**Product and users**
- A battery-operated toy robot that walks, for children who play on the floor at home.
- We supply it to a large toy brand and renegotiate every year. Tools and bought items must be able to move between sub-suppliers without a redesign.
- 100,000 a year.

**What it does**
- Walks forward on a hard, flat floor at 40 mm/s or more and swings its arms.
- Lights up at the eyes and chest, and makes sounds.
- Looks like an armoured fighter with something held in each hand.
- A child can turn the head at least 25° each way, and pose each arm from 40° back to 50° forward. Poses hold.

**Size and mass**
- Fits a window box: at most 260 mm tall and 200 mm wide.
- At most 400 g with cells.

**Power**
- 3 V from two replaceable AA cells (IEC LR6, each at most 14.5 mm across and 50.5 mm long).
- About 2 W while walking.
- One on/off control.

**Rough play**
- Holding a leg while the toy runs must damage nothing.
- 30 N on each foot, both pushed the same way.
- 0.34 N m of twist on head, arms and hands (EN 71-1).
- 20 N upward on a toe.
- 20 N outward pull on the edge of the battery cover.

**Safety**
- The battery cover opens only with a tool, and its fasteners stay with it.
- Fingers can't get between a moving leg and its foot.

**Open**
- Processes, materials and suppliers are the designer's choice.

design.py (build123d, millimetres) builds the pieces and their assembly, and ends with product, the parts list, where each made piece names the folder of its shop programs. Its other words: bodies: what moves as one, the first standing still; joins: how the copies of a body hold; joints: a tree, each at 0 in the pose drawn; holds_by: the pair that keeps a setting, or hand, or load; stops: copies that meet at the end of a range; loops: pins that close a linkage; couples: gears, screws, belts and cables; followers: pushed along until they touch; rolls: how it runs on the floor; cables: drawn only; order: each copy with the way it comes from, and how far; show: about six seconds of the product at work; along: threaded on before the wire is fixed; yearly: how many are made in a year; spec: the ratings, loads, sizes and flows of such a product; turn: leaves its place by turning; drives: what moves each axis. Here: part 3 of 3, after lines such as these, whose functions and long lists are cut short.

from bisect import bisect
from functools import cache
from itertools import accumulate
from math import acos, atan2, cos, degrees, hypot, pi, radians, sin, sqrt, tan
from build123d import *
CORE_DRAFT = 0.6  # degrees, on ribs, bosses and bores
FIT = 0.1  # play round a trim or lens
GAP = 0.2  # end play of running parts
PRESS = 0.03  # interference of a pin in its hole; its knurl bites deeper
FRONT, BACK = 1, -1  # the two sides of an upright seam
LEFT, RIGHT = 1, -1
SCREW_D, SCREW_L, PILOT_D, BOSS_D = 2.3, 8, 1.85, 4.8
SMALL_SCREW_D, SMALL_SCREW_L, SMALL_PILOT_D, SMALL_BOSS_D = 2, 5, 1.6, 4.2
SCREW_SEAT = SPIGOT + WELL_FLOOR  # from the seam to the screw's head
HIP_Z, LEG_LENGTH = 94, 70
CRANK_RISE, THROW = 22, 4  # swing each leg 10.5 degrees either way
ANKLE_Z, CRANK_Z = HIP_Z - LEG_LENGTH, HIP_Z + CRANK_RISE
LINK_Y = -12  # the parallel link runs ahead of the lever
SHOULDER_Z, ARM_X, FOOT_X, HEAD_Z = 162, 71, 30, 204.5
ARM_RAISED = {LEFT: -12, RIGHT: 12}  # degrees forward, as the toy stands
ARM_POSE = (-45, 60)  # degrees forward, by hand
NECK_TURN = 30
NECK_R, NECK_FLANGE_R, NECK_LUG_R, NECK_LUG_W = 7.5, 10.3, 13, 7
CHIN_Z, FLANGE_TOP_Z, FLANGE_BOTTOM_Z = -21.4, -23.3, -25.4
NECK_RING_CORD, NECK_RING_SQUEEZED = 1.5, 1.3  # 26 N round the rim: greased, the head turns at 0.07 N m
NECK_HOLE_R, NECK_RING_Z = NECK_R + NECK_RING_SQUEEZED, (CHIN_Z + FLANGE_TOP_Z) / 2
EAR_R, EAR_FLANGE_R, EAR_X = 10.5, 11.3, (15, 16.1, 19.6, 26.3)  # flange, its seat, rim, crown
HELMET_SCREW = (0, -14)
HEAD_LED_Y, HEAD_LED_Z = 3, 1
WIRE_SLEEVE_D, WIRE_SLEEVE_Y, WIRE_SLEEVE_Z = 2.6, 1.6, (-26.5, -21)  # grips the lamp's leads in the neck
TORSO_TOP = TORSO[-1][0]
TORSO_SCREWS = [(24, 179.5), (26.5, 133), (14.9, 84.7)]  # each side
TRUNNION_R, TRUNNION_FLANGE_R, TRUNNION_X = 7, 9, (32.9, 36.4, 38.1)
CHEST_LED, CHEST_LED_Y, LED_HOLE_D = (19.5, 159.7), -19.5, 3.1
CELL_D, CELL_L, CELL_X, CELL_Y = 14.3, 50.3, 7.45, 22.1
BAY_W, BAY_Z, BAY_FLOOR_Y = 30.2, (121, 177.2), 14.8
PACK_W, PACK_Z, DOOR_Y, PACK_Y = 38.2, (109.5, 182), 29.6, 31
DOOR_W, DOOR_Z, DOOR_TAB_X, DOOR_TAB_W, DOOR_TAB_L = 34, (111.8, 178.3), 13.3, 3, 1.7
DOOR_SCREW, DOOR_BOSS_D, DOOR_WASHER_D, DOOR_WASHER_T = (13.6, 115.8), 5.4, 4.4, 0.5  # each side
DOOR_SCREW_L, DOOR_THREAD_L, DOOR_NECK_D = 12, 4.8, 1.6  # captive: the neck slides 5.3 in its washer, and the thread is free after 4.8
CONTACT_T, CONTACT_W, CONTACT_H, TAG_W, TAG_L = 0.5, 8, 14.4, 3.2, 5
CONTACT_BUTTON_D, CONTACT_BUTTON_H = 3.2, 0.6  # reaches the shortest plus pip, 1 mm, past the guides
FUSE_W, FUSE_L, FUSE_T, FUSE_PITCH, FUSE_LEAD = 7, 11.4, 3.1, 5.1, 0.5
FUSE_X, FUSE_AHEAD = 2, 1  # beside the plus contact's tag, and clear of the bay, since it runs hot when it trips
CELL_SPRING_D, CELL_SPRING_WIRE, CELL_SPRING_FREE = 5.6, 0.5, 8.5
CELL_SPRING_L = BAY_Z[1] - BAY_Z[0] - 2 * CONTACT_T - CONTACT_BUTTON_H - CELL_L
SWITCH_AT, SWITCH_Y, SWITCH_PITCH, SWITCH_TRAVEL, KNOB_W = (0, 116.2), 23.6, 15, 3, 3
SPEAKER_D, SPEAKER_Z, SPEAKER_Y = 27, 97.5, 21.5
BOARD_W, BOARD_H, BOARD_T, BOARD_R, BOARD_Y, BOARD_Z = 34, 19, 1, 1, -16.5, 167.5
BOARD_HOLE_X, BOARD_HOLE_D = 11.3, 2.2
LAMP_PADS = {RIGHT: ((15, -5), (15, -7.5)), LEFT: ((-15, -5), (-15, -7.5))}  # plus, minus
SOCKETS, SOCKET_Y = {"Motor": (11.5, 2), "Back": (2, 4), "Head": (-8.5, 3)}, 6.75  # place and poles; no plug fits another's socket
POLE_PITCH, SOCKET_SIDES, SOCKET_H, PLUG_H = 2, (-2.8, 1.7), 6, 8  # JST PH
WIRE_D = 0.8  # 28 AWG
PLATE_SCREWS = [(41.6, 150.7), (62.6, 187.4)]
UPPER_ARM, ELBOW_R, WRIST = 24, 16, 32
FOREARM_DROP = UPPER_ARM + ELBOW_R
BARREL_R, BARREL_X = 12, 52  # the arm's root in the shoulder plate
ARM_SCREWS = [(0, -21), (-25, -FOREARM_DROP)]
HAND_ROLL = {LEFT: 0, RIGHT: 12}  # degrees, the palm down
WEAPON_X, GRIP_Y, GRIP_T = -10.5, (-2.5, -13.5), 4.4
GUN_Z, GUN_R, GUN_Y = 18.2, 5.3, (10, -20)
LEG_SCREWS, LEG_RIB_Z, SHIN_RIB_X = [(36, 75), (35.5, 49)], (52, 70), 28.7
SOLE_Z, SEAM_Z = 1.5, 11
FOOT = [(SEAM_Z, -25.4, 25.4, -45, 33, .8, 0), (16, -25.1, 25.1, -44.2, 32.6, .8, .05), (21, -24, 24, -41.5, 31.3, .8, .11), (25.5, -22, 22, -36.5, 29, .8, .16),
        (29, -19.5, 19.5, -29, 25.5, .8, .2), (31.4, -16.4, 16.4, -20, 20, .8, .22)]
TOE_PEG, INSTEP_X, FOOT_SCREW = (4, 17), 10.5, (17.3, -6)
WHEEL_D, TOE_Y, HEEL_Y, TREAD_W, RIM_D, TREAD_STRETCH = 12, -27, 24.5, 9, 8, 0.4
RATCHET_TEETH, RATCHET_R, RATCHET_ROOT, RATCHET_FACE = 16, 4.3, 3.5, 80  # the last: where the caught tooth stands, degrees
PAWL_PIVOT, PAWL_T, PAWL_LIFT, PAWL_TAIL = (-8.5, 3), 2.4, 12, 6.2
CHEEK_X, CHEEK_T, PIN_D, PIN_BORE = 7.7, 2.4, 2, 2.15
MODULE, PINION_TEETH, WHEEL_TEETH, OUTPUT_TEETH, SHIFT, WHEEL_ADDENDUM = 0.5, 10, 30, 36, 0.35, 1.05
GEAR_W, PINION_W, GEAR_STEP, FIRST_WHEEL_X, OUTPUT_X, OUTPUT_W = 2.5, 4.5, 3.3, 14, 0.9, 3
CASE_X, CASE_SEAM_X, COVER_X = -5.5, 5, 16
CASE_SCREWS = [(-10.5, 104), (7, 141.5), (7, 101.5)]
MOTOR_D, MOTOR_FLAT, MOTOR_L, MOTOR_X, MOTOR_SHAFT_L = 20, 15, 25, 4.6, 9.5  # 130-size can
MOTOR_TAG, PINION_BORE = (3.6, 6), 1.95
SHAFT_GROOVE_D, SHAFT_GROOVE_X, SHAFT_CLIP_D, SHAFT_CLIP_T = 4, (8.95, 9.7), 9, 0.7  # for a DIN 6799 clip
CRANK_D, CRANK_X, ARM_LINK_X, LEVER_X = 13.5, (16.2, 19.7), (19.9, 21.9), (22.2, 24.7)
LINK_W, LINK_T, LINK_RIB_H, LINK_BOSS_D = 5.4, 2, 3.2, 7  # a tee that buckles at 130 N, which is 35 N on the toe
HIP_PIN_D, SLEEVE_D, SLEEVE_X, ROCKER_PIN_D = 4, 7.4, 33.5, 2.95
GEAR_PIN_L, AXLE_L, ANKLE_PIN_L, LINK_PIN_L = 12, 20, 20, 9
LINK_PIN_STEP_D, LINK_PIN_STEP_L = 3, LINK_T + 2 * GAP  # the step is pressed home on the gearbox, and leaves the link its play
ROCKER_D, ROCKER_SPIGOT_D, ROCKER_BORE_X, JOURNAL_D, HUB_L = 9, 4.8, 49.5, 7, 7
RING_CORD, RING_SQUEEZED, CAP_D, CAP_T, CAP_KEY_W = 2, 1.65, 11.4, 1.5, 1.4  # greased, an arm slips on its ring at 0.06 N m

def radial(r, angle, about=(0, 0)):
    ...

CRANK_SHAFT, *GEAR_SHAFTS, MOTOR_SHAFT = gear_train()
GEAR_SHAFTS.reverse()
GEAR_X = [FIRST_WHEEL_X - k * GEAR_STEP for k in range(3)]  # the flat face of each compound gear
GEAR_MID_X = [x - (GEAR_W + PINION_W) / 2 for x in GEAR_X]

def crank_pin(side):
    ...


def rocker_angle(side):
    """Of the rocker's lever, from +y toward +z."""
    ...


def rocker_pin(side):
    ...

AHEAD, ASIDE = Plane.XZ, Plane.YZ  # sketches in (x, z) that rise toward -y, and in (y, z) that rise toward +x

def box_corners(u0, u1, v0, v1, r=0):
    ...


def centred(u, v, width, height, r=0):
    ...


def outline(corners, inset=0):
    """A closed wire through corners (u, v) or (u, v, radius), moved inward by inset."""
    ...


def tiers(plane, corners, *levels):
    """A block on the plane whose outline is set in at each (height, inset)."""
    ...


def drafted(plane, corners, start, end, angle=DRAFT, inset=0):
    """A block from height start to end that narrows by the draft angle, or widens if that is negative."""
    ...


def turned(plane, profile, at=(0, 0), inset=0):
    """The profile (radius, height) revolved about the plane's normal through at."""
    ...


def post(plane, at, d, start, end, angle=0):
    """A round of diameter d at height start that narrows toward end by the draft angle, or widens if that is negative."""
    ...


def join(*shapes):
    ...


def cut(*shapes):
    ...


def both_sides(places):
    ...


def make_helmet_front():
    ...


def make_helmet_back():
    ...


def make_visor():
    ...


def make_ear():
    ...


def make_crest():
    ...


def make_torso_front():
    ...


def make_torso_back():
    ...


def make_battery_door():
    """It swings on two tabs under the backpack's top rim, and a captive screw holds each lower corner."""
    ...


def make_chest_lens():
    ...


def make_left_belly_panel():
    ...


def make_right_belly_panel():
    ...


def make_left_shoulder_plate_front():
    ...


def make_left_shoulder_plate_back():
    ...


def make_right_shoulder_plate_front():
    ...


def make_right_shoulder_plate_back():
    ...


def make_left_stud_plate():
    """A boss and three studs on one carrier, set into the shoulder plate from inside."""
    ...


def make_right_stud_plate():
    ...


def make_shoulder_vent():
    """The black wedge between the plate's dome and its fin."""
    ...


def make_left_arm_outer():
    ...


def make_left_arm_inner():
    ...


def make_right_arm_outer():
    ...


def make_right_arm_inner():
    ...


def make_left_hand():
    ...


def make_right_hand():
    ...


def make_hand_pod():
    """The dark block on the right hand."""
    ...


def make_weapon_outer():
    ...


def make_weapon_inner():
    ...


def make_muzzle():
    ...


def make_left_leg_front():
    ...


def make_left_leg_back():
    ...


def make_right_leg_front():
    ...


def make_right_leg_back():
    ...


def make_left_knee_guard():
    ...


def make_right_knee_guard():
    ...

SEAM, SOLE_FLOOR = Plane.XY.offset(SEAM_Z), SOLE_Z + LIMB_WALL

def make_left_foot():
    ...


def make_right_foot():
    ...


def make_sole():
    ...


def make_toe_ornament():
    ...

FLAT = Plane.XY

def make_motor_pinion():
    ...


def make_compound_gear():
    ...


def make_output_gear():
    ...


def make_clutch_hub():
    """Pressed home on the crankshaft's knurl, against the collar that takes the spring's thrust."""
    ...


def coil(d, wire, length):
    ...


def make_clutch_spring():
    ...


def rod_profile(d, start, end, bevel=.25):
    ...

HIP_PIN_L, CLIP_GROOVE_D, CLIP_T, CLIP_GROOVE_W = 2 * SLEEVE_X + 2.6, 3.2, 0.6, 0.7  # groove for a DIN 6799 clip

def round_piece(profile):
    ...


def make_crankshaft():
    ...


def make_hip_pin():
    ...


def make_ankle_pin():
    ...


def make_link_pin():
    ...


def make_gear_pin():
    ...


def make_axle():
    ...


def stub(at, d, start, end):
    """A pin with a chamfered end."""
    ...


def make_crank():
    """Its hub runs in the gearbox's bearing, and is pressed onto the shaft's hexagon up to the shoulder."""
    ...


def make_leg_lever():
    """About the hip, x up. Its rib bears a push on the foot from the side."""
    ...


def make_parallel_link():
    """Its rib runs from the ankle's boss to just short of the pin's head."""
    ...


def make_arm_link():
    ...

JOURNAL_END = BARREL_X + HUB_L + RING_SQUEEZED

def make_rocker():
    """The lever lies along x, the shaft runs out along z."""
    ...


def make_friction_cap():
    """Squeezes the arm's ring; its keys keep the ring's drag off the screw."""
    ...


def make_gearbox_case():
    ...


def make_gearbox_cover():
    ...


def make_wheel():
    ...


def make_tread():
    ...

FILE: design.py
def make_pawl():
    """About its pivot; its weight keeps the hook in the ratchet, and its tail limits the lift."""
    tip, throat = radial(RATCHET_ROOT + .06, RATCHET_FACE - 1), radial(RATCHET_R + .6, RATCHET_FACE - 1)
    hook = [tip, (tip[0] + .3, tip[1]), (2.5, 4.4), (2.5, 6.2, .6), (-3.4, 6.3, 3), (-9, 3.9), (-7.9, 2), (-3, 4.9, 2), throat]
    drop = WHEEL_D / 2 + PAWL_PIVOT[1] - SOLE_FLOOR - .7
    tail = radial(PAWL_TAIL, -90 - PAWL_LIFT - degrees(acos(drop / PAWL_TAIL)))
    face = CHEEK_X - GAP
    with BuildPart() as part:
        with BuildSketch(FLAT.offset(face - PAWL_T)):
            add(Face(outline([(u - PAWL_PIVOT[0], v - PAWL_PIVOT[1], *r) for u, v, *r in hook])))
            SlotCenterPoint((tail[0] / 2, tail[1] / 2), tail, 1.4)
            Circle(1.8)
        extrude(amount=PAWL_T)
        join(post(FLAT, (0, 0), 3.3, face - PAWL_T, -face, CORE_DRAFT), stub((0, 0), PIN_D, face, AXLE_L / 2), stub((0, 0), PIN_D, -face, -AXLE_L / 2))
    return part.part


# ---------------------------------------------------------------- electrics

BRIDGE_W = 2 * CELL_X + CONTACT_W
TAG_HOLE = (0, 2 - TAG_L)
CONTACT = [(-CONTACT_W / 2, 0, .5), (-TAG_W / 2, 0, .3), (-TAG_W / 2, -TAG_L, .8), (TAG_W / 2, -TAG_L, .8), (TAG_W / 2, 0, .3), (CONTACT_W / 2, 0, .5), (CONTACT_W / 2, CONTACT_H, 1), (-CONTACT_W / 2, CONTACT_H, 1)]
BRIDGE = box_corners(-BRIDGE_W / 2, BRIDGE_W / 2, 0, CONTACT_H, 1)
TAG_HOLE_D = 1
CONTACT_BUTTON = (0, CELL_Y - BAY_FLOOR_Y)
BRIDGE_BUTTONS = both_sides([(CELL_X, CONTACT_BUTTON[1])])


def emboss(at):
    """Raises a button on a contact."""
    r, h = CONTACT_BUTTON_D / 2, CONTACT_BUTTON_H
    join(turned(FLAT, [(0, CONTACT_T), (r + h, CONTACT_T), (r, CONTACT_T + h), (0, CONTACT_T + h)], at))
    cut(turned(FLAT, [(0, 0), (r + h, 0), (r, h), (0, h)], at))


def make_cell_contact():
    with BuildPart() as part:
        with BuildSketch():
            add(Face(outline(CONTACT)))
            with Locations(TAG_HOLE):
                Circle(TAG_HOLE_D / 2, mode=Mode.SUBTRACT)
        extrude(amount=CONTACT_T)
        emboss(CONTACT_BUTTON)
    return part.part


def make_bridge_contact():
    with BuildPart() as part:
        with BuildSketch():
            add(Face(outline(BRIDGE)))
        extrude(amount=CONTACT_T)
        for at in BRIDGE_BUTTONS:
            emboss(at)
    return part.part


def make_cell_spring():
    return coil(CELL_SPRING_D, CELL_SPRING_WIRE, CELL_SPRING_L)


def make_circuit_board():
    with BuildPart() as part:
        with BuildSketch():
            RectangleRounded(BOARD_W, BOARD_H, BOARD_R)
            with Locations((-BOARD_HOLE_X, 0), (BOARD_HOLE_X, 0)):
                Circle(BOARD_HOLE_D / 2, mode=Mode.SUBTRACT)
        extrude(amount=BOARD_T)
    return part.part


# ---------------------------------------------------------------- bought parts


def tapping_screw(d, length, shank=None):
    head, high = round(1.9 * d, 1) / 2, .83 * d
    shank = shank or [(.1 * d, -length), (d / 2, .8 * d - length), (d / 2, 0)]
    with BuildPart() as part:
        add(round_piece([(0, -length), *shank, (head, 0), (head, .48 * d), (.65 * head, high), (0, high)]))
        cut(*(tiers(FLAT, centred(0, 0, *size), (high, 0), (high - .4 * d, .05 * d)) for size in ((d, .25 * d), (.25 * d, d))))
    return part.part


def make_screw():
    return tapping_screw(SCREW_D, SCREW_L)


def make_small_screw():
    return tapping_screw(SMALL_SCREW_D, SMALL_SCREW_L)


def make_door_screw():
    """Captive: blunt, and waisted from its thread to its head."""
    r, end = SCREW_D / 2, DOOR_THREAD_L - DOOR_SCREW_L
    return tapping_screw(SCREW_D, DOOR_SCREW_L, [(r - .35, -DOOR_SCREW_L), (r, .5 - DOOR_SCREW_L), (r, end), (DOOR_NECK_D / 2, end), (DOOR_NECK_D / 2, 0)])


def make_door_washer():
    """Its bore springs over the screw's thread once, and then keeps the neck."""
    return round_piece(box_corners((DOOR_NECK_D + FIT) / 2, DOOR_WASHER_D / 2, 0, DOOR_WASHER_T))


def o_ring(bore_d, cord):
    with BuildPart() as part:
        Torus((bore_d + cord) / 2, cord / 2)
    return part.part


def make_arm_friction_ring():
    return o_ring(JOURNAL_D, RING_CORD)


def make_neck_friction_ring():
    return o_ring(2 * NECK_R, NECK_RING_CORD)


def e_clip(groove, outside, thick):
    with BuildPart() as part:
        with BuildSketch():
            Circle(outside / 2)
            Circle(groove / 2, mode=Mode.SUBTRACT)
            with Locations((outside / 2, 0)):
                Rectangle(outside, .84 * groove, mode=Mode.SUBTRACT)
        extrude(amount=thick)
    return part.part


def make_hip_clip():
    return e_clip(CLIP_GROOVE_D, 7, CLIP_T)


def make_clutch_clip():
    return e_clip(SHAFT_GROOVE_D, SHAFT_CLIP_D, SHAFT_CLIP_T)


def connector_outline(name):
    half = SOCKETS[name][1] * POLE_PITCH / 2 + .95
    return box_corners(-half, half, *SOCKET_SIDES)


def plug_nose(name, grow=0):
    """The part of a plug that is in its socket, with the rib that keys it."""
    with BuildPart() as part:
        add(drafted(FLAT, connector_outline(name), 1.2, SOCKET_H, 0, .5 - grow))
        join(drafted(FLAT, box_corners(-.5, .5, SOCKET_SIDES[0], 0), 2.5, SOCKET_H, 0))
    return part.part


def socket(name):
    with BuildPart() as part:
        add(drafted(FLAT, connector_outline(name), 0, SOCKET_H, 0))
        cut(plug_nose(name))
    return part.part


def plug(name):
    with BuildPart() as part:
        add(plug_nose(name, PRESS / 2))  # its friction lock
        join(drafted(FLAT, connector_outline(name), SOCKET_H, PLUG_H, 0))
    return part.part


def make_motor_socket():
    return socket("Motor")


def make_motor_plug():
    return plug("Motor")


def make_back_socket():
    return socket("Back")


def make_back_plug():
    return plug("Back")


def make_head_socket():
    return socket("Head")


def make_head_plug():
    return plug("Head")


def make_motor():
    """Front face on z = 0, flats toward y."""
    with BuildPart() as part:
        with BuildSketch():
            Circle(MOTOR_D / 2)
            Rectangle(MOTOR_D, MOTOR_FLAT, mode=Mode.INTERSECT)
        extrude(amount=-MOTOR_L)
        join(post(FLAT, (0, 0), 6, 0, 1.6), post(FLAT, (0, 0), 10, -MOTOR_L, -MOTOR_L - 2))
        join(*(drafted(FLAT, centred(side * MOTOR_TAG[0], MOTOR_TAG[1], 1.8, .4), -MOTOR_L, -MOTOR_L - 4, 0) for side in (1, -1)))
        cut(post(FLAT, (0, 0), PIN_D + .06, -MOTOR_L, 2))
    return part.part


def make_motor_shaft():
    return round_piece(rod_profile(PIN_D, -MOTOR_L, MOTOR_SHAFT_L, .2))


def make_motor_capacitor():
    """In the motor's frame, with its leads on the tags."""
    x, y = MOTOR_TAG
    level = -MOTOR_L - 3.6
    with BuildPart() as part:
        add(turned(FLAT, [(0, level - .9), (2.4, level - .9, .7), (2.4, level + .9, .7), (0, level + .9)], (0, 1)))
        for side in (1, -1):
            join(drafted(FLAT, [(side * .8, 2), (side * 1.4, 2), (side * (x + .3), y - .2), (side * (x - .3), y - .2)], level - .25, level + .25, 0))
    return part.part


def make_cell():
    r = CELL_D / 2
    return round_piece([(0, 0), (r - .4, 0), (r, .5), (r, 48.6), (r - .4, 49.1), (2.55, 49.1), (2.55, CELL_L), (0, CELL_L)])


def make_lamp():
    """LED, 3 mm."""
    with BuildPart() as part:
        add(round_piece([(0, 0), (1.9, 0), (1.9, 1), (1.5, 1), (1.5, 5.16, 1.45), (0, 5.16)]))
        join(*(drafted(FLAT, centred(side * 1.25, 0, .5, .5), 0, -4, 0) for side in (1, -1)))
    return part.part


def make_wire_sleeve():
    return round_piece(box_corners(WIRE_D + FIT, WIRE_SLEEVE_D / 2, *WIRE_SLEEVE_Z))


def make_speaker():
    r = SPEAKER_D / 2
    with BuildPart() as part:
        add(round_piece([(r - 1.2, 0), (r, 0), (r, 1.8), (7, 2.4), (6.5, 2.4), (6.5, 5), (0, 5), (0, .6), (4, 1.2)]))
        join(*(drafted(FLAT, centred(side * 2, 10, 2, 2.5), 1.5, 2.6, 0) for side in (1, -1)))
    return part.part


def make_fuse():
    """About the solder joint under the plus contact's tag; its lower lead takes the red wire."""
    middle = -(FUSE_PITCH + FUSE_LEAD) / 2
    with BuildPart() as part:
        add(drafted(AHEAD, box_corners(-FUSE_X - FUSE_L, -FUSE_X, middle - FUSE_W / 2, middle + FUSE_W / 2, 2), FUSE_AHEAD - FUSE_T / 2, FUSE_AHEAD + FUSE_T / 2, 0))
        join(*(drafted(AHEAD, box_corners(-FUSE_X - 1, 1, z - FUSE_LEAD, z), -FUSE_LEAD / 2, FUSE_LEAD / 2, 0) for z in (0, -FUSE_PITCH)))
    return part.part


def make_switch():
    with BuildPart() as part:
        with BuildSketch():
            RectangleRounded(SWITCH_PITCH + 4.5, 5.6, 1)
            with Locations((-SWITCH_PITCH / 2, 0), (SWITCH_PITCH / 2, 0)):
                Circle(1.1, mode=Mode.SUBTRACT)
        extrude(amount=-.5)
        join(drafted(FLAT, centred(0, 0, 10.6, 5.6), 0, -5.5, 0), *(drafted(FLAT, centred(3 * k, 0, .5, 1.4), -5.5, -8.5, 0) for k in (-1, 0, 1)))
        cut(drafted(FLAT, centred(0, 0, KNOB_W + SWITCH_TRAVEL, KNOB_W + .1), 0, -2, 0))
    return part.part


def make_switch_knob():
    with BuildPart() as part:
        with BuildSketch(FLAT.offset(-2)):
            Rectangle(KNOB_W, KNOB_W)
        extrude(amount=PACK_Y + 2.5 - SWITCH_Y)
    return part.part


# ---------------------------------------------------------------- places

SIDES = (LEFT, RIGHT)
NAME = {LEFT: "left", RIGHT: "right"}


def across(x, y, z, way=1, turn=0):
    """A piece's z along the robot's x, its own x turned from +y toward +z."""
    return Plane(origin=(x, y, z), x_dir=(0, *radial(1, turn)), z_dir=(way, 0, 0)).location


def facing(x, y, z, way):
    """A piece's z toward the front or the back, its y up."""
    return Plane(origin=(x, y, z), x_dir=(way, 0, 0), z_dir=(0, -way, 0)).location


def from_behind(places, base=Pos()):
    return [base * facing(x, SCREW_SEAT, z, BACK) for x, z in places]


HEAD = Pos(0, 0, HEAD_Z)
ARM = {side: Pos(side * ARM_X, 0, SHOULDER_Z) * Rot(-ARM_RAISED[side], 0, 0) for side in SIDES}
HAND = {side: ARM[side] * Pos(0, -WRIST - FIT, -FOREARM_DROP) * Rot(0, -side * HAND_ROLL[side], 0) for side in SIDES}
WEAPON = HAND[LEFT] * Pos(WEAPON_X, 0, 0)
FEET = [Pos(side * FOOT_X, 0, 0) for side in SIDES]
WHEELS = [(side, end, side * FOOT_X, y) for side in SIDES for end, y in (("toe", TOE_Y), ("heel", HEEL_Y))]
MOTOR = across(MOTOR_X, *MOTOR_SHAFT[:2])
BOARD = facing(0, BOARD_Y, BOARD_Z, BACK)
CONNECTORS = {name: BOARD * Pos(x, SOCKET_Y, BOARD_T) for name, (x, _) in SOCKETS.items()}
SWITCH = facing(SWITCH_AT[0], SWITCH_Y, SWITCH_AT[1], BACK)
SPEAKER = facing(0, SPEAKER_Y, SPEAKER_Z, FRONT)
LAMPS = {"head lamp": HEAD * facing(0, HEAD_LED_Y, HEAD_LED_Z, FRONT), **{f"{NAME[side]} lamp": facing(side * CHEST_LED[0], CHEST_LED_Y + 1, CHEST_LED[1], FRONT) for side in SIDES}}
LOW_CONTACT, HIGH_CONTACT = BAY_Z[0] + CONTACT_T, BAY_Z[1] - CONTACT_T
FUSE = Pos(-CELL_X, BAY_FLOOR_Y + TAG_HOLE[1], HIGH_CONTACT)


def link_angle(side):
    (y0, z0), (y1, z1) = crank_pin(side), rocker_pin(side)
    return degrees(atan2(z1 - z0, y1 - y0))


def point(place, *at):
    return list((place * Pos(*at)).position)


def way_of(place, *direction):
    return list((place * Pos(*direction)).position - place.position)


if __name__ == "__main__":
    ear, vent, sole, toe, screw, small_screw = make_ear(), make_shoulder_vent(), make_sole(), make_toe_ornament(), make_screw(), make_small_screw()
    gear, gear_pin, crank, lever, link = make_compound_gear(), make_gear_pin(), make_crank(), make_leg_lever(), make_parallel_link()
    link_pin, ankle_pin, arm_link, rocker, ring, cap = make_link_pin(), make_ankle_pin(), make_arm_link(), make_rocker(), make_arm_friction_ring(), make_friction_cap()
    wheel, tread, axle, pawl = make_wheel(), make_tread(), make_axle(), make_pawl()
    contact, cell_spring, cell, lamp = make_cell_contact(), make_cell_spring(), make_cell(), make_lamp()
    door_screw, door_washer = make_door_screw(), make_door_washer()
    assembly = Compound(children=[
        Pos() * make_torso_front(),  # Torso front-1
        Pos() * make_torso_back(),  # Torso back-1
        Pos() * make_chest_lens(),  # Chest lens-1
        Pos() * make_left_belly_panel(),  # Left belly panel-1
        Pos() * make_right_belly_panel(),  # Right belly panel-1
        Pos() * make_battery_door(),  # Battery door-1
        Pos() * make_left_shoulder_plate_front(),  # Left shoulder plate front-1
        Pos() * make_left_shoulder_plate_back(),  # Left shoulder plate back-1
        Pos() * make_right_shoulder_plate_front(),  # Right shoulder plate front-1
        Pos() * make_right_shoulder_plate_back(),  # Right shoulder plate back-1
        Pos() * make_left_stud_plate(),  # Left stud plate-1
        Pos() * make_right_stud_plate(),  # Right stud plate-1
        *[Rot(0, 0, turn) * vent for turn in (0, 180)],  # Shoulder vent
        HEAD * make_helmet_front(),  # Helmet front-1
        HEAD * make_helmet_back(),  # Helmet back-1

        HEAD * make_visor(),  # Visor-1
        HEAD * make_crest(),  # Crest-1
        *[across(side * EAR_X[0], 0, HEAD_Z, side) * ear for side in SIDES],  # Ear
        HEAD * Pos(0, 0, NECK_RING_Z) * make_neck_friction_ring(),  # Neck friction ring-1
        ARM[LEFT] * make_left_arm_inner(),  # Left arm inner-1
        ARM[LEFT] * make_left_arm_outer(),  # Left arm outer-1
        ARM[RIGHT] * make_right_arm_inner(),  # Right arm inner-1
        ARM[RIGHT] * make_right_arm_outer(),  # Right arm outer-1
        HAND[LEFT] * make_left_hand(),  # Left hand-1
        HAND[RIGHT] * make_right_hand(),  # Right hand-1
        HAND[RIGHT] * make_hand_pod(),  # Hand pod-1
        WEAPON * make_weapon_outer(),  # Weapon outer-1
        WEAPON * make_weapon_inner(),  # Weapon inner-1
        WEAPON * facing(0, GUN_Y[1], GUN_Z, FRONT) * make_muzzle(),  # Muzzle-1
        Pos() * make_left_leg_front(),  # Left leg front-1
        Pos() * make_left_leg_back(),  # Left leg back-1
        Pos() * make_right_leg_front(),  # Right leg front-1
        Pos() * make_right_leg_back(),  # Right leg back-1
        Pos() * make_left_knee_guard(),  # Left knee guard-1
        Pos() * make_right_knee_guard(),  # Right knee guard-1
        FEET[0] * make_left_foot(),  # Left foot-1
        FEET[1] * make_right_foot(),  # Right foot-1
        *[place * sole for place in FEET],  # Sole
        *[place * toe for place in FEET],  # Toe ornament
        *[across(x, y, WHEEL_D / 2) * wheel for _, _, x, y in WHEELS],  # Wheel
        *[across(x, y, WHEEL_D / 2) * tread for _, _, x, y in WHEELS],  # Tread
        *[across(x, y, WHEEL_D / 2) * axle for _, _, x, y in WHEELS],  # Axle
        *[across(x, y + PAWL_PIVOT[0], WHEEL_D / 2 + PAWL_PIVOT[1]) * pawl for _, _, x, y in WHEELS],  # Pawl
        Pos() * make_gearbox_case(),  # Gearbox case-1
        Pos() * make_gearbox_cover(),  # Gearbox cover-1
        MOTOR * make_motor(),  # Motor-1
        MOTOR * make_motor_shaft(),  # Motor shaft-1
        MOTOR * make_motor_capacitor(),  # Motor capacitor-1
        across(MOTOR_X + MOTOR_SHAFT_L, *MOTOR_SHAFT[:2], -1, MOTOR_SHAFT[2]) * make_motor_pinion(),  # Motor pinion-1
        *[across(x, y, z, -1, turn) * gear for x, (y, z, turn) in zip(GEAR_X, GEAR_SHAFTS)],  # Compound gear
        *[across(x, y, z) * gear_pin for x, (y, z, _) in zip(GEAR_MID_X, GEAR_SHAFTS)],  # Gear pin
        across(OUTPUT_X, 0, CRANK_Z, 1, CRANK_SHAFT[2]) * make_output_gear(),  # Output gear-1
        across(OUTPUT_X, 0, CRANK_Z, -1, CRANK_SHAFT[2]) * make_clutch_hub(),  # Clutch hub-1
        across(OUTPUT_X + OUTPUT_W, 0, CRANK_Z) * make_clutch_spring(),  # Clutch spring-1
        across(0, 0, CRANK_Z) * make_crankshaft(),  # Crankshaft-1
        across(SHAFT_GROOVE_X[1], 0, CRANK_Z, -1, -90) * make_clutch_clip(),  # Clutch clip-1
        *[across(side * CRANK_X[0], 0, CRANK_Z, side, side * 90) * crank for side in SIDES],  # Crank
        *[across(side * LEVER_X[0], 0, HIP_Z, side, 90) * lever for side in SIDES],  # Leg lever
        *[across(side * LEVER_X[0], LINK_Y, HIP_Z, side, 90) * link for side in SIDES],  # Parallel link
        *[across(side * (LEVER_X[0] - GAP + LINK_PIN_STEP_L), LINK_Y, HIP_Z, side) * link_pin for side in SIDES],  # Link pin
        *[across(side * FOOT_X + AXLE_L / 2, y, ANKLE_Z) * ankle_pin for side in SIDES for y in (0, LINK_Y)],  # Ankle pin
        across(SLEEVE_X + FIT, 0, HIP_Z) * make_hip_pin(),  # Hip pin-1
        across(-SLEEVE_X - FIT, 0, HIP_Z, -1, -90) * make_hip_clip(),  # Hip clip-1
        *[across(side * ARM_LINK_X[0], *crank_pin(side), side, link_angle(side)) * arm_link for side in SIDES],  # Arm link
        *[across(side * LEVER_X[0], 0, SHOULDER_Z, side, rocker_angle(side)) * rocker for side in SIDES],  # Rocker
        *[across(side * (JOURNAL_END - RING_SQUEEZED / 2), 0, SHOULDER_Z, side) * ring for side in SIDES],  # Arm friction ring
        *[across(side * JOURNAL_END, 0, SHOULDER_Z, side, rocker_angle(side)) * cap for side in SIDES],  # Friction cap
        *[Pos(x, BAY_FLOOR_Y, BAY_Z[1]) * Rot(0, 180, 0) * contact for x in (-CELL_X, CELL_X)],  # Cell contact
        Pos(0, BAY_FLOOR_Y, BAY_Z[0]) * make_bridge_contact(),  # Bridge contact-1
        FUSE * make_fuse(),  # Fuse-1
        Pos(-CELL_X, CELL_Y, LOW_CONTACT) * cell_spring,  # Cell spring-1
        Pos(CELL_X, CELL_Y, HIGH_CONTACT - CELL_SPRING_L) * cell_spring,  # Cell spring-2
        Pos(-CELL_X, CELL_Y, HIGH_CONTACT - CONTACT_BUTTON_H - CELL_L) * cell,  # Cell-1
        Pos(CELL_X, CELL_Y, LOW_CONTACT + CONTACT_BUTTON_H + CELL_L) * Rot(180, 0, 0) * cell,  # Cell-2
        SWITCH * make_switch(),  # Switch-1
        SWITCH * Pos(-SWITCH_TRAVEL / 2, 0, 0) * make_switch_knob(),  # Switch knob-1
        SPEAKER * make_speaker(),  # Speaker-1
        BOARD * make_circuit_board(),  # Circuit board-1
        CONNECTORS["Motor"] * make_motor_socket(),  # Motor socket-1
        CONNECTORS["Motor"] * make_motor_plug(),  # Motor plug-1
        CONNECTORS["Back"] * make_back_socket(),  # Back socket-1
        CONNECTORS["Back"] * make_back_plug(),  # Back plug-1
        CONNECTORS["Head"] * make_head_socket(),  # Head socket-1
        CONNECTORS["Head"] * make_head_plug(),  # Head plug-1
        HEAD * Pos(0, WIRE_SLEEVE_Y, 0) * make_wire_sleeve(),  # Wire sleeve-1
        *[place * lamp for place in LAMPS.values()],  # Lamp
        *[place * screw for place in from_behind(both_sides(TORSO_SCREWS))],  # Torso screw
        *[place * screw for place in from_behind(both_sides(PLATE_SCREWS))],  # Shoulder screw
        *[place * screw for place in from_behind(both_sides(LEG_SCREWS))],  # Leg screw
        from_behind([HELMET_SCREW], HEAD)[0] * screw,  # Helmet screw-1
        *[facing(x, PACK_Y, z, BACK) * door_screw for x, z in both_sides([DOOR_SCREW])],  # Door screw
        *[facing(x, DOOR_Y - FIT, z, FRONT) * door_washer for x, z in both_sides([DOOR_SCREW])],  # Door washer
        *[ARM[side] * across(-side * SCREW_SEAT, y, z, -side) * screw for side in SIDES for y, z in ARM_SCREWS],  # Arm screw
        *[across(side * (JOURNAL_END + CAP_T), 0, SHOULDER_Z, side) * screw for side in SIDES],  # Rocker screw
        *[place * Pos(x, y, SEAM_Z - SCREW_SEAT) * Rot(180, 0, 0) * screw for place in FEET for x, y in both_sides([FOOT_SCREW])],  # Foot screw
        *[across(CASE_SEAM_X + SCREW_SEAT, y, z) * screw for y, z in CASE_SCREWS],  # Gearbox screw
        *[BOARD * Pos(side * BOARD_HOLE_X, 0, BOARD_T) * small_screw for side in SIDES],  # Board screw
        *[SWITCH * Pos(side * SWITCH_PITCH / 2, 0, -.5) * Rot(180, 0, 0) * small_screw for side in SIDES],  # Switch screw
    ])

# ---------------------------------------------------------------- the product

WHITE, BLACK, BLUE, NATURAL = "#f4f2ee plastic", "#131315 plastic", "#1546e0 clear plastic", "#ece8dc plastic"
ACETAL, WIRE = "acetal (POM)", "cold-heading steel C10C"
MADE = [
    ("ABS", WHITE, ["Torso front", "Torso back", "Battery door", "Helmet front", "Helmet back", "Left hand",
                    *(f"{side} {piece}" for side in ("Left", "Right") for piece in ("foot", "shoulder plate front", "shoulder plate back", "arm inner", "arm outer", "leg front", "leg back"))]),
    ("ABS", BLACK, ["Crest", "Ear", "Shoulder vent", "Right hand", "Weapon outer", "Weapon inner", "Sole", "Toe ornament", "Gearbox case", "Gearbox cover", "Leg lever", "Parallel link",
                    *(f"{side} {piece}" for side in ("Left", "Right") for piece in ("belly panel", "stud plate", "knee guard"))]),
    ("ABS", "#122416 plastic", ["Hand pod"]),
    ("PS", BLUE, ["Visor", "Chest lens"]),
    ("PS", "#1c2482 plastic", ["Muzzle"]),
    ("PA6", NATURAL, ["Motor pinion"]),
    (ACETAL, NATURAL, ["Compound gear", "Output gear", "Clutch hub", "Crank", "Arm link", "Rocker", "Friction cap", "Wheel", "Pawl"]),
    ("TPE", "black rubber", ["Tread"]),
    (WIRE, "zinc steel", ["Crankshaft", "Hip pin", "Ankle pin", "Link pin", "Gear pin", "Axle"]),
    ("steel DC01", "nickel", ["Cell contact", "Bridge contact"]),
    ("spring steel", "nickel", ["Cell spring"]),
    ("spring steel", "steel", ["Clutch spring"]),
    ("FR4", "green", ["Circuit board"]),
]
MOTOR_NAME, SWITCH_NAME = "130-size brushed DC motor 3 V 0.5 A 7000 rpm, knurled shaft", "slide switch SPDT 1 A, 15 mm ears"
BOUGHT = {
    **{f"{place} screw": {"bought": f"TAPPING {SCREW_D}x{SCREW_L}"} for place in ("Torso", "Shoulder", "Leg", "Helmet", "Arm", "Rocker", "Foot", "Gearbox")},
    **{f"{place} screw": {"bought": f"TAPPING {SMALL_SCREW_D}x{SMALL_SCREW_L}"} for place in ("Board", "Switch")},
    "Door screw": {"bought": f"captive pan head screw for plastics {SCREW_D} x {DOOR_SCREW_L}, waisted to {DOOR_NECK_D}", "material": "steel", "finish": "zinc steel", "grams": .42,
                   "threads": [{"male": True, "d": SCREW_D, "pitch": -1, "from": [0, 0, DOOR_THREAD_L - DOOR_SCREW_L], "to": [0, 0, -DOOR_SCREW_L]}]},
    "Door washer": {"bought": f"nylon retaining washer for {SCREW_D} screws, {DOOR_WASHER_D} x {DOOR_WASHER_T}", "material": "PA6", "finish": NATURAL, "grams": .008, "flexible": True},
    "Hip clip": {"bought": f"DIN6799 {CLIP_GROOVE_D}"},
    "Clutch clip": {"bought": f"DIN6799 {SHAFT_GROOVE_D}"},
    "Arm friction ring": {"bought": f"ORING {JOURNAL_D}x{RING_CORD}"},
    "Neck friction ring": {"bought": f"ORING {2 * NECK_R:g}x{NECK_RING_CORD}"},
    "Motor": {"bought": MOTOR_NAME, "material": "steel", "finish": "zinc steel", "grams": 16},
    "Motor shaft": {"bought": MOTOR_NAME, "material": "steel", "finish": "steel", "grams": .8},
    "Motor capacitor": {"bought": "ceramic disc capacitor 100 nF 50 V", "material": "ceramic", "finish": "#d9772b plastic", "grams": .2},
    "Fuse": {"bought": "resettable fuse 0.75 A 16 V, radial leads", "material": "steel", "finish": "#d9a32b plastic", "grams": .4},
    "Switch": {"bought": SWITCH_NAME, "material": "steel", "finish": "nickel", "grams": 1},
    "Switch knob": {"bought": SWITCH_NAME, "material": "PA6", "finish": BLACK, "grams": .1},
    "Speaker": {"bought": "speaker 27 mm 8 ohm 0.25 W", "material": "steel", "finish": "zinc steel", "grams": 5},
    "Lamp": {"bought": "LED 3"},
    **{f"{name} socket": {"bought": f"socket JST B{poles}B-PH-K, 2 A", "material": "PA6", "finish": NATURAL, "grams": round(.06 * poles, 2)} for name, (_, poles) in SOCKETS.items()},
    **{f"{name} plug": {"bought": f"plug JST PHR-{poles} with crimped terminals, 2 A", "material": "PA6", "finish": NATURAL, "grams": round(.06 * poles, 2)} for name, (_, poles) in SOCKETS.items()},
    "Wire sleeve": {"bought": f"heat-shrink sleeve {WIRE_SLEEVE_D} mm", "material": "PVC", "finish": BLACK, "grams": .02},
    "Cell": {"bought": "CELL AA", "grams": 23},  # alkaline
}

X, Y, Z = [1, 0, 0], [0, 1, 0], [0, 0, 1]
FROM_LEFT, FROM_RIGHT, FROM_BEHIND, FROM_AHEAD, FROM_ABOVE, FROM_BELOW = X, [-1, 0, 0], Y, [0, -1, 0], Z, [0, 0, -1]
GEARS = ("first gear", "second gear", "third gear")
STRIDE = 4 * LEG_LENGTH * THROW / CRANK_RISE  # forward in one turn of the crank: 51 mm at most, or 61 mm/s
ARM_SWING, HIP_SWING = (-1.4, 19.9), 10.5  # the left arm stands near the back of its swing, the right near the front


def copies(name, *numbers):
    return [f"{name}-{number}" for number in numbers]


def hinge(name, on, at, axis=X, **words):
    return {"name": name, "type": "hinge", "on": on, "moves": words.pop("moves", name), "at": list(at), "axis": axis, **words}


def put(names, way=None, travel=40):
    return {"put": [names] if isinstance(names, str) else names, **({"from": way, "travel": travel} if way else {})}


def group(name, *steps):
    return {"group": name, "steps": list(steps)}


def one_side(side):
    """Bodies, joins, joints and sub-assemblies of the leg and the arm on that side."""
    s, S, n = NAME[side], NAME[side].title(), 1 if side == LEFT else 2
    outward, inward, pair = [side, 0, 0], [-side, 0, 0], (2 * n - 1, 2 * n)
    lever, link, sole, rocker, ring = (f"{name}-{n}" for name in ("Leg lever", "Parallel link", "Sole", "Rocker", "Arm friction ring"))
    inner, outer, fist, shin, calf, knee, shoe = (f"{S} {name}-1" for name in ("arm inner", "arm outer", "hand", "leg front", "leg back", "knee guard", "foot"))
    held = ["Weapon outer-1", "Weapon inner-1", "Muzzle-1"] if side == LEFT else ["Hand pod-1"]
    pose = [end - ARM_RAISED[side] for end in ARM_POSE]  # the stops stand on the torso, so this range shifts as the rocker swings
    wheels = [(f"{s} {end}", k, x, y) for k, (foot, end, x, y) in enumerate(WHEELS, 1) if foot == side]
    return {
        "bodies": {
            f"{s} leg": [lever, shin, calf, knee, *copies("Leg screw", n, n + 2)],
            f"{s} link": [link],
            f"{s} foot": [sole, shoe, f"Toe ornament-{n}", *copies("Ankle pin", *pair), *copies("Foot screw", *pair)],
            **{f"{name} wheel": [f"Wheel-{k}", f"Tread-{k}", f"Axle-{k}"] for name, k, _, _ in wheels},
            **{f"{name} pawl": [f"Pawl-{k}"] for name, k, _, _ in wheels},
            f"{s} arm link": [f"Arm link-{n}"],
            f"{s} rocker": [rocker, ring, f"Friction cap-{n}", f"Rocker screw-{n}"],
            f"{s} arm": [inner, outer, fist, *held, *copies("Arm screw", *pair)],
        },
        "joins": [
            [f"Crank-{n}", "Crankshaft-1", "press"], [f"Link pin-{n}", "Gearbox cover-1" if side == LEFT else "Gearbox case-1", "press"],
            *([f"{name}-{k}", other, "press"] for k in pair for name, other in (("Ankle pin", sole), ("Axle", f"Wheel-{k}"), ("Tread", f"Wheel-{k}"))),  # a tread is stretched over its rim's ribs
            [knee, shin, "glue"], [f"Toe ornament-{n}", shoe, "glue"], [f"{S} belly panel-1", "Torso front-1", "glue"], *([piece, fist, "glue"] for piece in held[:2]),
            [f"{S} stud plate-1", f"{S} shoulder plate front-1", "glue"], [f"Shoulder vent-{n}", f"{S} shoulder plate front-1", "glue"],
            [f"Ear-{n}", "Helmet back-1", "glue"], [f"Lamp-{n + 1}", "Chest lens-1", "glue"],
        ],
        "joints": [
            hinge(f"{s} hip", "torso", (side * LEVER_X[1], 0, HIP_Z), moves=f"{s} leg", range=[-HIP_SWING, HIP_SWING]),
            hinge(f"{s} ankle", f"{s} leg", (side * FOOT_X, 0, ANKLE_Z), moves=f"{s} foot", range=[-HIP_SWING, HIP_SWING]),
            hinge(f"{s} link", "torso", (side * (LEVER_X[0] + LINK_T / 2), LINK_Y, HIP_Z), range=[-HIP_SWING, HIP_SWING]),
            *(hinge(f"{name} wheel", f"{s} foot", (x, y, WHEEL_D / 2)) for name, _, x, y in wheels),
            *(hinge(f"{name} pawl", f"{s} foot", (x, y + PAWL_PIVOT[0], WHEEL_D / 2 + PAWL_PIVOT[1]), range=[0, PAWL_LIFT]) for name, _, x, y in wheels),
            hinge(f"{s} arm link", "crank", (side * sum(ARM_LINK_X) / 2, *crank_pin(side))),
            hinge(f"{s} shoulder", "torso", (side * TRUNNION_X[1], 0, SHOULDER_Z), FROM_RIGHT, moves=f"{s} rocker", range=sorted(side * end for end in ARM_SWING)),
            hinge(f"{s} arm pose", f"{s} rocker", (side * (BARREL_X + HUB_L / 2), 0, SHOULDER_Z), FROM_RIGHT, moves=f"{s} arm", range=pose, holds_by=[ring, inner]),
        ],
        "stops": [
            *({"joint": f"{s} arm pose", "at": end, "between": [inner, f"{S} shoulder plate {half}-1"]} for end, half in zip(pose, ("back", "front"))),
            *({"joint": f"{name} pawl", "at": PAWL_LIFT, "between": [f"Pawl-{k}", sole]} for name, k, _, _ in wheels),
        ],
        "loops": [
            {"between": [f"{s} leg", "crank"], "type": "slot", "along": Z, "at": [side * sum(LEVER_X) / 2, *crank_pin(side)], "axis": X},
            {"between": [f"{s} link", f"{s} foot"], "at": [side * FOOT_X, LINK_Y, ANKLE_Z], "axis": X},
            {"between": [f"{s} arm link", f"{s} rocker"], "at": [side * sum(ARM_LINK_X) / 2, *rocker_pin(side)], "axis": X},
        ],
        "followers": [{"joint": f"{name} pawl", "between": [f"Pawl-{k}", f"Wheel-{k}"], "toward": -1} for name, k, _, _ in wheels],
        "wheels": [[f"{name} wheel", f"Tread-{k}"] for name, k, _, _ in wheels],
        "groups": [
            *(group(f"{name} wheel", put(f"Wheel-{k}"), put(f"Tread-{k}", FROM_RIGHT, 15), put(f"Axle-{k}", FROM_LEFT, 20)) for name, k, _, _ in wheels),
            group(f"{s} shoe", put(shoe), put(f"Toe ornament-{n}", FROM_AHEAD, 20)),
            group(f"{s} foot", put(sole), *(put(f"@{name} wheel", FROM_ABOVE) for name, *_ in wheels), put(copies("Pawl", *pair), FROM_ABOVE), put([lever, link], FROM_ABOVE, 15),
                  put(copies("Ankle pin", *pair), FROM_LEFT, 25), put(f"@{s} shoe", FROM_ABOVE, 130), put(copies("Foot screw", *pair), FROM_BELOW, 20)),
            group(f"{s} shin", put(shin), put(knee, FROM_AHEAD, 20)),
            group(f"{s} hand", put(fist), put("@weapon", way_of(HAND[side], *Z), 20) if side == LEFT else put(held, way_of(HAND[side], *X), 20)),
            group(f"{s} forearm", put(outer), put(f"@{s} hand", inward, 40)),
            group(f"{s} arm", put(inner), put(rocker, inward, 15), put(ring, outward, 25), put(f"Friction cap-{n}", outward, 25), put(f"Rocker screw-{n}", outward, 30),
                  put(f"@{s} forearm", outward, 45), put(copies("Arm screw", *pair), inward, 30)),
            group(f"{s} shoulder plate", put(f"{S} shoulder plate front-1"), put(f"{S} stud plate-1", FROM_BEHIND, 25)),
        ],
        "on drive": [put(f"Crank-{n}", outward, 10), put(f"Arm link-{n}", outward, 10), put(f"@{s} foot", outward, 40), put(f"Link pin-{n}", outward, 20)],
        "round drive": [{"put": [f"@{s} shin"], "path": [[0, -4, 0], [0, -30, 12]]}, put(calf, FROM_BEHIND), put(copies("Leg screw", n, n + 2), FROM_BEHIND), put(f"@{s} arm", outward, 20)],
        "on torso": [put(f"@{s} shoulder plate", FROM_AHEAD, 60), put(f"{S} shoulder plate back-1", FROM_BEHIND), put(copies("Shoulder screw", n, n + 2), FROM_BEHIND), put(f"Shoulder vent-{n}", FROM_ABOVE, 15)],
    }


LIMBS = [one_side(side) for side in SIDES]


def of_limbs(word):
    return [item for limb in LIMBS for item in limb[word]]


def cable(colour, start, leaves, *way, end, arrives):
    """A lead from its start, through the points of its way, to its end; it turns with the head from the sleeve up."""
    points = [Vector(*at) for at in (start, *way, end)]
    turns = [(b - a).normalized() + (c - b).normalized() for a, b, c in zip(points, points[1:], points[2:])]
    directions = [Vector(*leaves), *turns, Vector(*arrives)]
    return {"d": WIRE_D, "finish": f"{colour} plastic",
            "through": [["head" if at.Z > HEAD_Z + FLANGE_BOTTOM_Z - 1 else "torso", [round(v, 2) for v in at], [round(v, 2) for v in direction.normalized()]] for at, direction in zip(points, directions)]}


def poles(name):
    """Where the leads leave a plug, from pole 1 on."""
    count = SOCKETS[name][1]
    return [point(CONNECTORS[name], (k - (count - 1) / 2) * POLE_PITCH, 0, PLUG_H) for k in range(count)]


def wiring():
    """Gearbox, head and back are each wired on the bench and end in one plug. Long leads lie in the channel behind the motor, clear of cranks and links, with slack to plug in before the shells close."""
    *speaker, minus, switched = poles("Back")
    head_minus, _, head_plus = poles("Head")
    fused, minus_tag = point(FUSE, 0, 0, -FUSE_PITCH - FUSE_LEAD), (CELL_X, BAY_FLOOR_Y + TAG_HOLE[1], HIGH_CONTACT)
    common, on = (point(SWITCH, 3 * k, 0, -8) for k in (0, 1))
    leads = [
        cable("red", fused, FROM_BELOW, (-7.5, 12.3, 167), (-7, 12.5, 140), (-7.5, 12.5, 119), (-7, 13, 113), (-3.6, 14.5, 110.5), (-.5, 15.4, 112.8), end=common, arrives=Z),
        cable("orange", switched, Y, (-6.5, -3, 173.5), (-12.5, 5, 170), (-15, 7, 160), (-15, 7.5, 143), (-12.5, 9.5, 126), (-12.5, 9, 111), (-12.5, 10.5, 105), (-12.5, 15.5, 105.5), (-11, 16, 113), (-7, 15.5, 116), end=on, arrives=X),
        cable("black", minus, Y, (-4.6, -3, 173.2), (-10.8, 5, 169.5), (-13, 7, 160), (-13, 6, 152), (-14, 6, 146.5), (-12, 9, 143), (-10, 12.2, 146.5), (-10.5, 12.3, 152), (-12.5, 12, 161), (-7, 10.8, 168), (2, 11.3, 170), (6.5, 11.8, 172.8), end=minus_tag, arrives=Z),
    ]
    for k, (colour, side) in enumerate((("red", 1), ("black", -1))):
        tag, leg = point(MOTOR, -side * MOTOR_TAG[0], MOTOR_TAG[1], -MOTOR_L - 3.6), point(LAMPS["head lamp"], side * 1.25, 0, -3.5)
        x = speaker[k][0]
        leads += [
            cable(colour, poles("Motor")[k], Y, (-11.3 - 2 * k, -2.5, 175), (-15 - 2 * k, -.5, 174), (-18 - 2 * k, -3.5, 171.5), (-18 - 2 * k, -7.5, 167), (-18.5 - 1.5 * k, -8.5 + 1.3 * k, 161), (-22.5, -11 + 5 * k, 156.3), end=tag, arrives=FROM_BELOW),
            cable("white", speaker[k], Y, (x - 1.8, -3, 172.8), (x - 8.3, 5, 169.5), (x - 10, 7.5, 160), (x - 10, 7.5, 130), (x - 10, 7.5, 101), (-8.7 - 1.5 * k, 9.5, 96 - k), (-6.5 + .5 * k, 13.3 + .3 * k, 96.5 - 1.5 * k),
                  (-3 + 3 * k, 14, 102.5), (-2.2 + 4 * k, 15.7, 106.7), end=point(SPEAKER, -2 * side, 10, 2.6), arrives=Y),
            cable(colour, (head_plus, head_minus)[k], Y, (9 + 3 * k, -1, 173), (12.5 + 2 * k, 6, 169.5), (13 + 1.5 * k, 9, 163.5), (8.5, 9.3, 160 - 1.2 * k), (4 - 1.2 * k, 8.7, 164), (1.8 - k, 5.8, 170), (side * .4, 2.2, 174.3),
                  (side * .4, WIRE_SLEEVE_Y, 178.5), (side * .4, WIRE_SLEEVE_Y, 181), (side * .5, WIRE_SLEEVE_Y, 183.6), (side * 2.2, 2, 186.2), (side * 5, 3, 189.5), (side * 7, 5, 197), (side * 7.3, leg[1], HEAD_Z + HEAD_LED_Z - 3.2), (side * 4.2, leg[1], HEAD_Z + HEAD_LED_Z - .2), end=leg, arrives=[-side, 0, 0]),
        ]
        for out in SIDES:  # long enough to solder the chest lamps before the board is screwed in
            leg, pad = point(LAMPS[f"{NAME[out]} lamp"], -out * side * 1.25, 0, -4), point(BOARD, *LAMP_PADS[out][k], BOARD_T)
            leads.append(cable(colour, leg, Y, (leg[0] + out * 2.3, -10.5, 161.7), (out * (25 + 2 * k), -11.5, 168), (out * 21.5, -12.3 + k, 172 + k), (out * (17 - k), -11.7 + 1.2 * k, 168.5), (out * 15.3, -12 + .4 * k, pad[2] + 1.7), end=pad, arrives=FROM_AHEAD))
    return leads


product = {
    "name": "Pioneer walking toy robot",
    "yearly": 100000,
    "pieces": {**{name: {"folder": name.lower().replace(" ", "_"), "material": material, "finish": finish} for material, finish, names in MADE for name in names}, **BOUGHT},
    "bodies": {
        "torso": ["Torso front-1"],
        "crank": ["Crankshaft-1", "Clutch hub-1", "Output gear-1", "Clutch spring-1", "Clutch clip-1", "Crank-1", "Crank-2"],  # the output gear is loose on the shaft and slips when a leg is held
        **{name: [f"Compound gear-{k}"] for k, name in enumerate(GEARS, 1)},
        "rotor": ["Motor shaft-1", "Motor pinion-1"],
        "head": ["Helmet front-1", "Helmet back-1", "Visor-1", "Crest-1", "Ear-1", "Ear-2", "Lamp-1", "Wire sleeve-1", "Helmet screw-1", "Neck friction ring-1"],
        "switch": ["Switch knob-1"],
        **LIMBS[0]["bodies"], **LIMBS[1]["bodies"],
    },
    "joins": [
        ["Motor pinion-1", "Motor shaft-1", "press"], ["Clutch hub-1", "Crankshaft-1", "press"], ["Hip clip-1", "Hip pin-1", "snap"], ["Clutch clip-1", "Crankshaft-1", "snap"],
        *(pair for name in SOCKETS for pair in ([f"{name} socket-1", "Circuit board-1", "solder"], [f"{name} plug-1", f"{name} socket-1", "press"])),
        ["Motor capacitor-1", "Motor-1", "solder"], ["Fuse-1", "Cell contact-1", "solder"], ["Cell spring-1", "Bridge contact-1", "solder"], ["Cell spring-2", "Cell contact-2", "solder"],
        *([contact, "Torso back-1", "glue"] for contact in ("Cell contact-1", "Cell contact-2", "Bridge contact-1")),
        ["Chest lens-1", "Torso front-1", "glue"], ["Speaker-1", "Torso back-1", "glue"], ["Visor-1", "Helmet front-1", "glue"],
        ["Crest-1", "Helmet front-1", "glue"], ["Crest-1", "Helmet back-1", "glue"],  # the crest ties the two halves at the crown
        ["Lamp-1", "Helmet back-1", "glue"], ["Wire sleeve-1", "Helmet back-1", "glue"], ["Weapon inner-1", "Weapon outer-1", "glue"], ["Muzzle-1", "Weapon outer-1", "glue"],
        *of_limbs("joins"),
    ],
    "joints": [
        hinge("crank", "torso", (0, 0, CRANK_Z)),
        *(hinge(name, "torso", (x, y, z)) for name, x, (y, z, _) in zip(GEARS, GEAR_MID_X, GEAR_SHAFTS)),
        hinge("rotor", "torso", (MOTOR_X, *MOTOR_SHAFT[:2])),
        hinge("neck", "torso", (0, 0, TORSO_TOP), Z, moves="head", range=[-NECK_TURN, NECK_TURN], holds_by=["Neck friction ring-1", "Torso front-1"]),
        {"name": "switch", "type": "slide", "on": "torso", "moves": "switch", "at": point(SWITCH, 0, 0, 0), "axis": FROM_RIGHT, "range": [0, SWITCH_TRAVEL], "holds_by": ["Switch-1", "Switch knob-1"]},
        *of_limbs("joints"),
    ],
    "stops": [
        *({"joint": "neck", "at": end, "between": ["Helmet front-1", "Torso front-1"]} for end in (-NECK_TURN, NECK_TURN)),
        *({"joint": "switch", "at": end, "between": ["Switch knob-1", "Switch-1"]} for end in (0, SWITCH_TRAVEL)),
        *of_limbs("stops"),
    ],
    "loops": of_limbs("loops"),
    "couples": [
        {"follows": "third gear", "drive": "crank", "ratio": -OUTPUT_TEETH / PINION_TEETH, "between": ["Compound gear-3", "Output gear-1"]},
        {"follows": "second gear", "drive": "third gear", "ratio": -WHEEL_TEETH / PINION_TEETH, "between": ["Compound gear-2", "Compound gear-3"]},
        {"follows": "first gear", "drive": "second gear", "ratio": -WHEEL_TEETH / PINION_TEETH, "between": ["Compound gear-1", "Compound gear-2"]},
        {"follows": "rotor", "drive": "first gear", "ratio": -WHEEL_TEETH / PINION_TEETH, "between": ["Motor pinion-1", "Compound gear-1"]},
    ],
    "followers": of_limbs("followers"),
    "rolls": {"along": FROM_AHEAD, "wheels": of_limbs("wheels")},  # the wheels of the foot that pushes back are locked by their pawls
    # The motor gives 1 mN m at 7000 rpm, the gears 97.2 : 1 at 62%; the clutch slips at the peak.
    "drives": [{"joint": "crank", "by": ["Motor-1", "Motor shaft-1"], "rated": .06, "peak": .08, "speed": 432}],
    # Supply rail: 3 V from two AA cells, 0.65 A walking and 1.5 A for an instant at the start, on 28 AWG leads and 2 A plugs.
    #   Plus contact - 0.75 A resettable fuse - red - slide switch, which is also the stop - orange - back plug - board; minus contact - black - back plug.
    #   Motor: straight from the fused rail by the motor plug, red and black, with 100 nF across its tags.
    #   Speaker, 8 ohm: from the fused rail through a transistor that the sound chip drives, two white leads in the back plug.
    # Chip rail: 3.3 V, 35 mA, from a step-up converter on the board.
    #   Three lamps, 6 to 10 mA each: from the chip's 30 ohm flasher outputs through 22 ohm, red and black; the head's pair passes from the head plug through the neck.
    "cables": wiring(),
    "order": [
        group("weapon", put("Weapon outer-1"), put("Weapon inner-1", FROM_RIGHT, 15), put("Muzzle-1", way_of(WEAPON, *FROM_AHEAD), 10)),
        *of_limbs("groups"),
        group("motor", put(["Motor-1", "Motor shaft-1"]), put("Motor pinion-1", FROM_LEFT, 10)),
        group("clutch", put("Crankshaft-1"), put("Clutch hub-1", FROM_LEFT, 25), put("Output gear-1", FROM_LEFT, 25), put("Clutch spring-1", FROM_LEFT, 25), put("Clutch clip-1", FROM_ABOVE, 10)),
        group("face", put("Helmet front-1"), put("Visor-1", FROM_BEHIND, 30)),
        group("head", put("Helmet back-1"), put(["Lamp-1", "Wire sleeve-1"], FROM_AHEAD, 20), put(copies("Ear", 1, 2), FROM_AHEAD, 25), put("@face", FROM_AHEAD, 25), put("Helmet screw-1", FROM_BEHIND, 25),
              put("Crest-1", FROM_ABOVE, 15), put("Neck friction ring-1", FROM_BELOW, 10)),
        group("board", put("Circuit board-1"), put([f"{name} socket-1" for name in SOCKETS], FROM_BEHIND, 10)),
        group("chest", put("Torso front-1"), put(["Left belly panel-1", "Right belly panel-1"], FROM_AHEAD, 30), put("Chest lens-1", FROM_BEHIND), put(copies("Lamp", 2, 3), FROM_BEHIND, 30),
              put("@board", FROM_BEHIND, 30), put(copies("Board screw", 1, 2), FROM_BEHIND, 30)),
        group("bridge", put("Bridge contact-1"), put("Cell spring-1", FROM_ABOVE, 10)),
        group("minus contact", put("Cell contact-2"), put("Cell spring-2", FROM_BELOW, 10)),
        group("back", put("Torso back-1"), put("@bridge", FROM_BEHIND, 25), put("@minus contact", FROM_BEHIND, 25), put("Cell contact-1", FROM_BEHIND, 25), put("Fuse-1", FROM_AHEAD),
              put(["Switch-1", "Switch knob-1"], FROM_AHEAD), put(copies("Switch screw", 1, 2), FROM_AHEAD), put("Speaker-1", FROM_AHEAD)),
        put("Gearbox case-1"), put("@motor", FROM_LEFT), put("Motor capacitor-1", FROM_RIGHT, 10), put(copies("Gear pin", 1, 2, 3), FROM_LEFT, 20), put("@clutch", FROM_LEFT),
        *(put(f"Compound gear-{k}", FROM_LEFT, 25) for k in (3, 2, 1)),
        put("Gearbox cover-1", FROM_LEFT, 25), put(copies("Gearbox screw", 1, 2, 3), FROM_LEFT, 25),
        *of_limbs("on drive"), put("Hip pin-1", FROM_LEFT, 70), put("Hip clip-1", FROM_ABOVE, 8), *of_limbs("round drive"),
        put("@chest", FROM_AHEAD, 80), put([f"{name} plug-1" for name in SOCKETS], FROM_BEHIND, 30), put("@head", FROM_BEHIND, 35), put("@back", FROM_BEHIND, 50), put(copies("Torso screw", *range(1, 7)), FROM_BEHIND),
        *of_limbs("on torso"),
        put("Cell-1", FROM_BEHIND, 20), put("Cell-2", FROM_BEHIND, 20), put(copies("Door washer", 1, 2), FROM_BEHIND, 5),
        {"put": ["Battery door-1"], "turn": {"at": [0, PACK_Y, DOOR_Z[1]], "axis": X, "angle": 12}, "path": [[0, 0.6, -2.8], [0, 12, 0]]}, put(copies("Door screw", 1, 2), FROM_BEHIND, 15),
    ],
    "show": [
        {"move": {"switch": SWITCH_TRAVEL}, "seconds": .3},
        {"light": True, "seconds": .3},
        {"move": {"crank": 4 * 360, "roll": round(4 * STRIDE)}, "seconds": 3.3, "steady": True},
        {"move": {"left arm pose": 40, "right arm pose": -25, "neck": 25}, "seconds": .8},
        {"move": {"left arm pose": -20, "right arm pose": 45, "neck": -25}, "seconds": .8},
        {"move": {"left arm pose": 0, "right arm pose": 0, "neck": 0}, "seconds": .6},
    ],
    "spec": {
        "grams": 300,  # an estimate, with cells
        "size": [None, None, 230], "volts": 3, "watts": 2,
        "work": [{"drive": "crank", "by": "motor", "out": f"{NAME[side]} hip", "travel": 20, "newtons": 30, "rated": 60} for side in SIDES],
        "loads": [
            *({"joint": joint, "newton_metres": .34} for joint in ("neck", "left arm pose", "right arm pose")),  # a child's twist, EN 71-1
            {"on": "Left foot-1", "newtons": 20, "way": Z, "at": [FOOT_X, FOOT[0][3] + 1, SEAM_Z]},  # a child's push on a toe
            {"on": "Battery door-1", "newtons": 20, "way": Y, "at": [-DOOR_W / 2, PACK_Y, sum(DOOR_Z) / 2]},  # and pull on the door's edge
        ],
    },
}
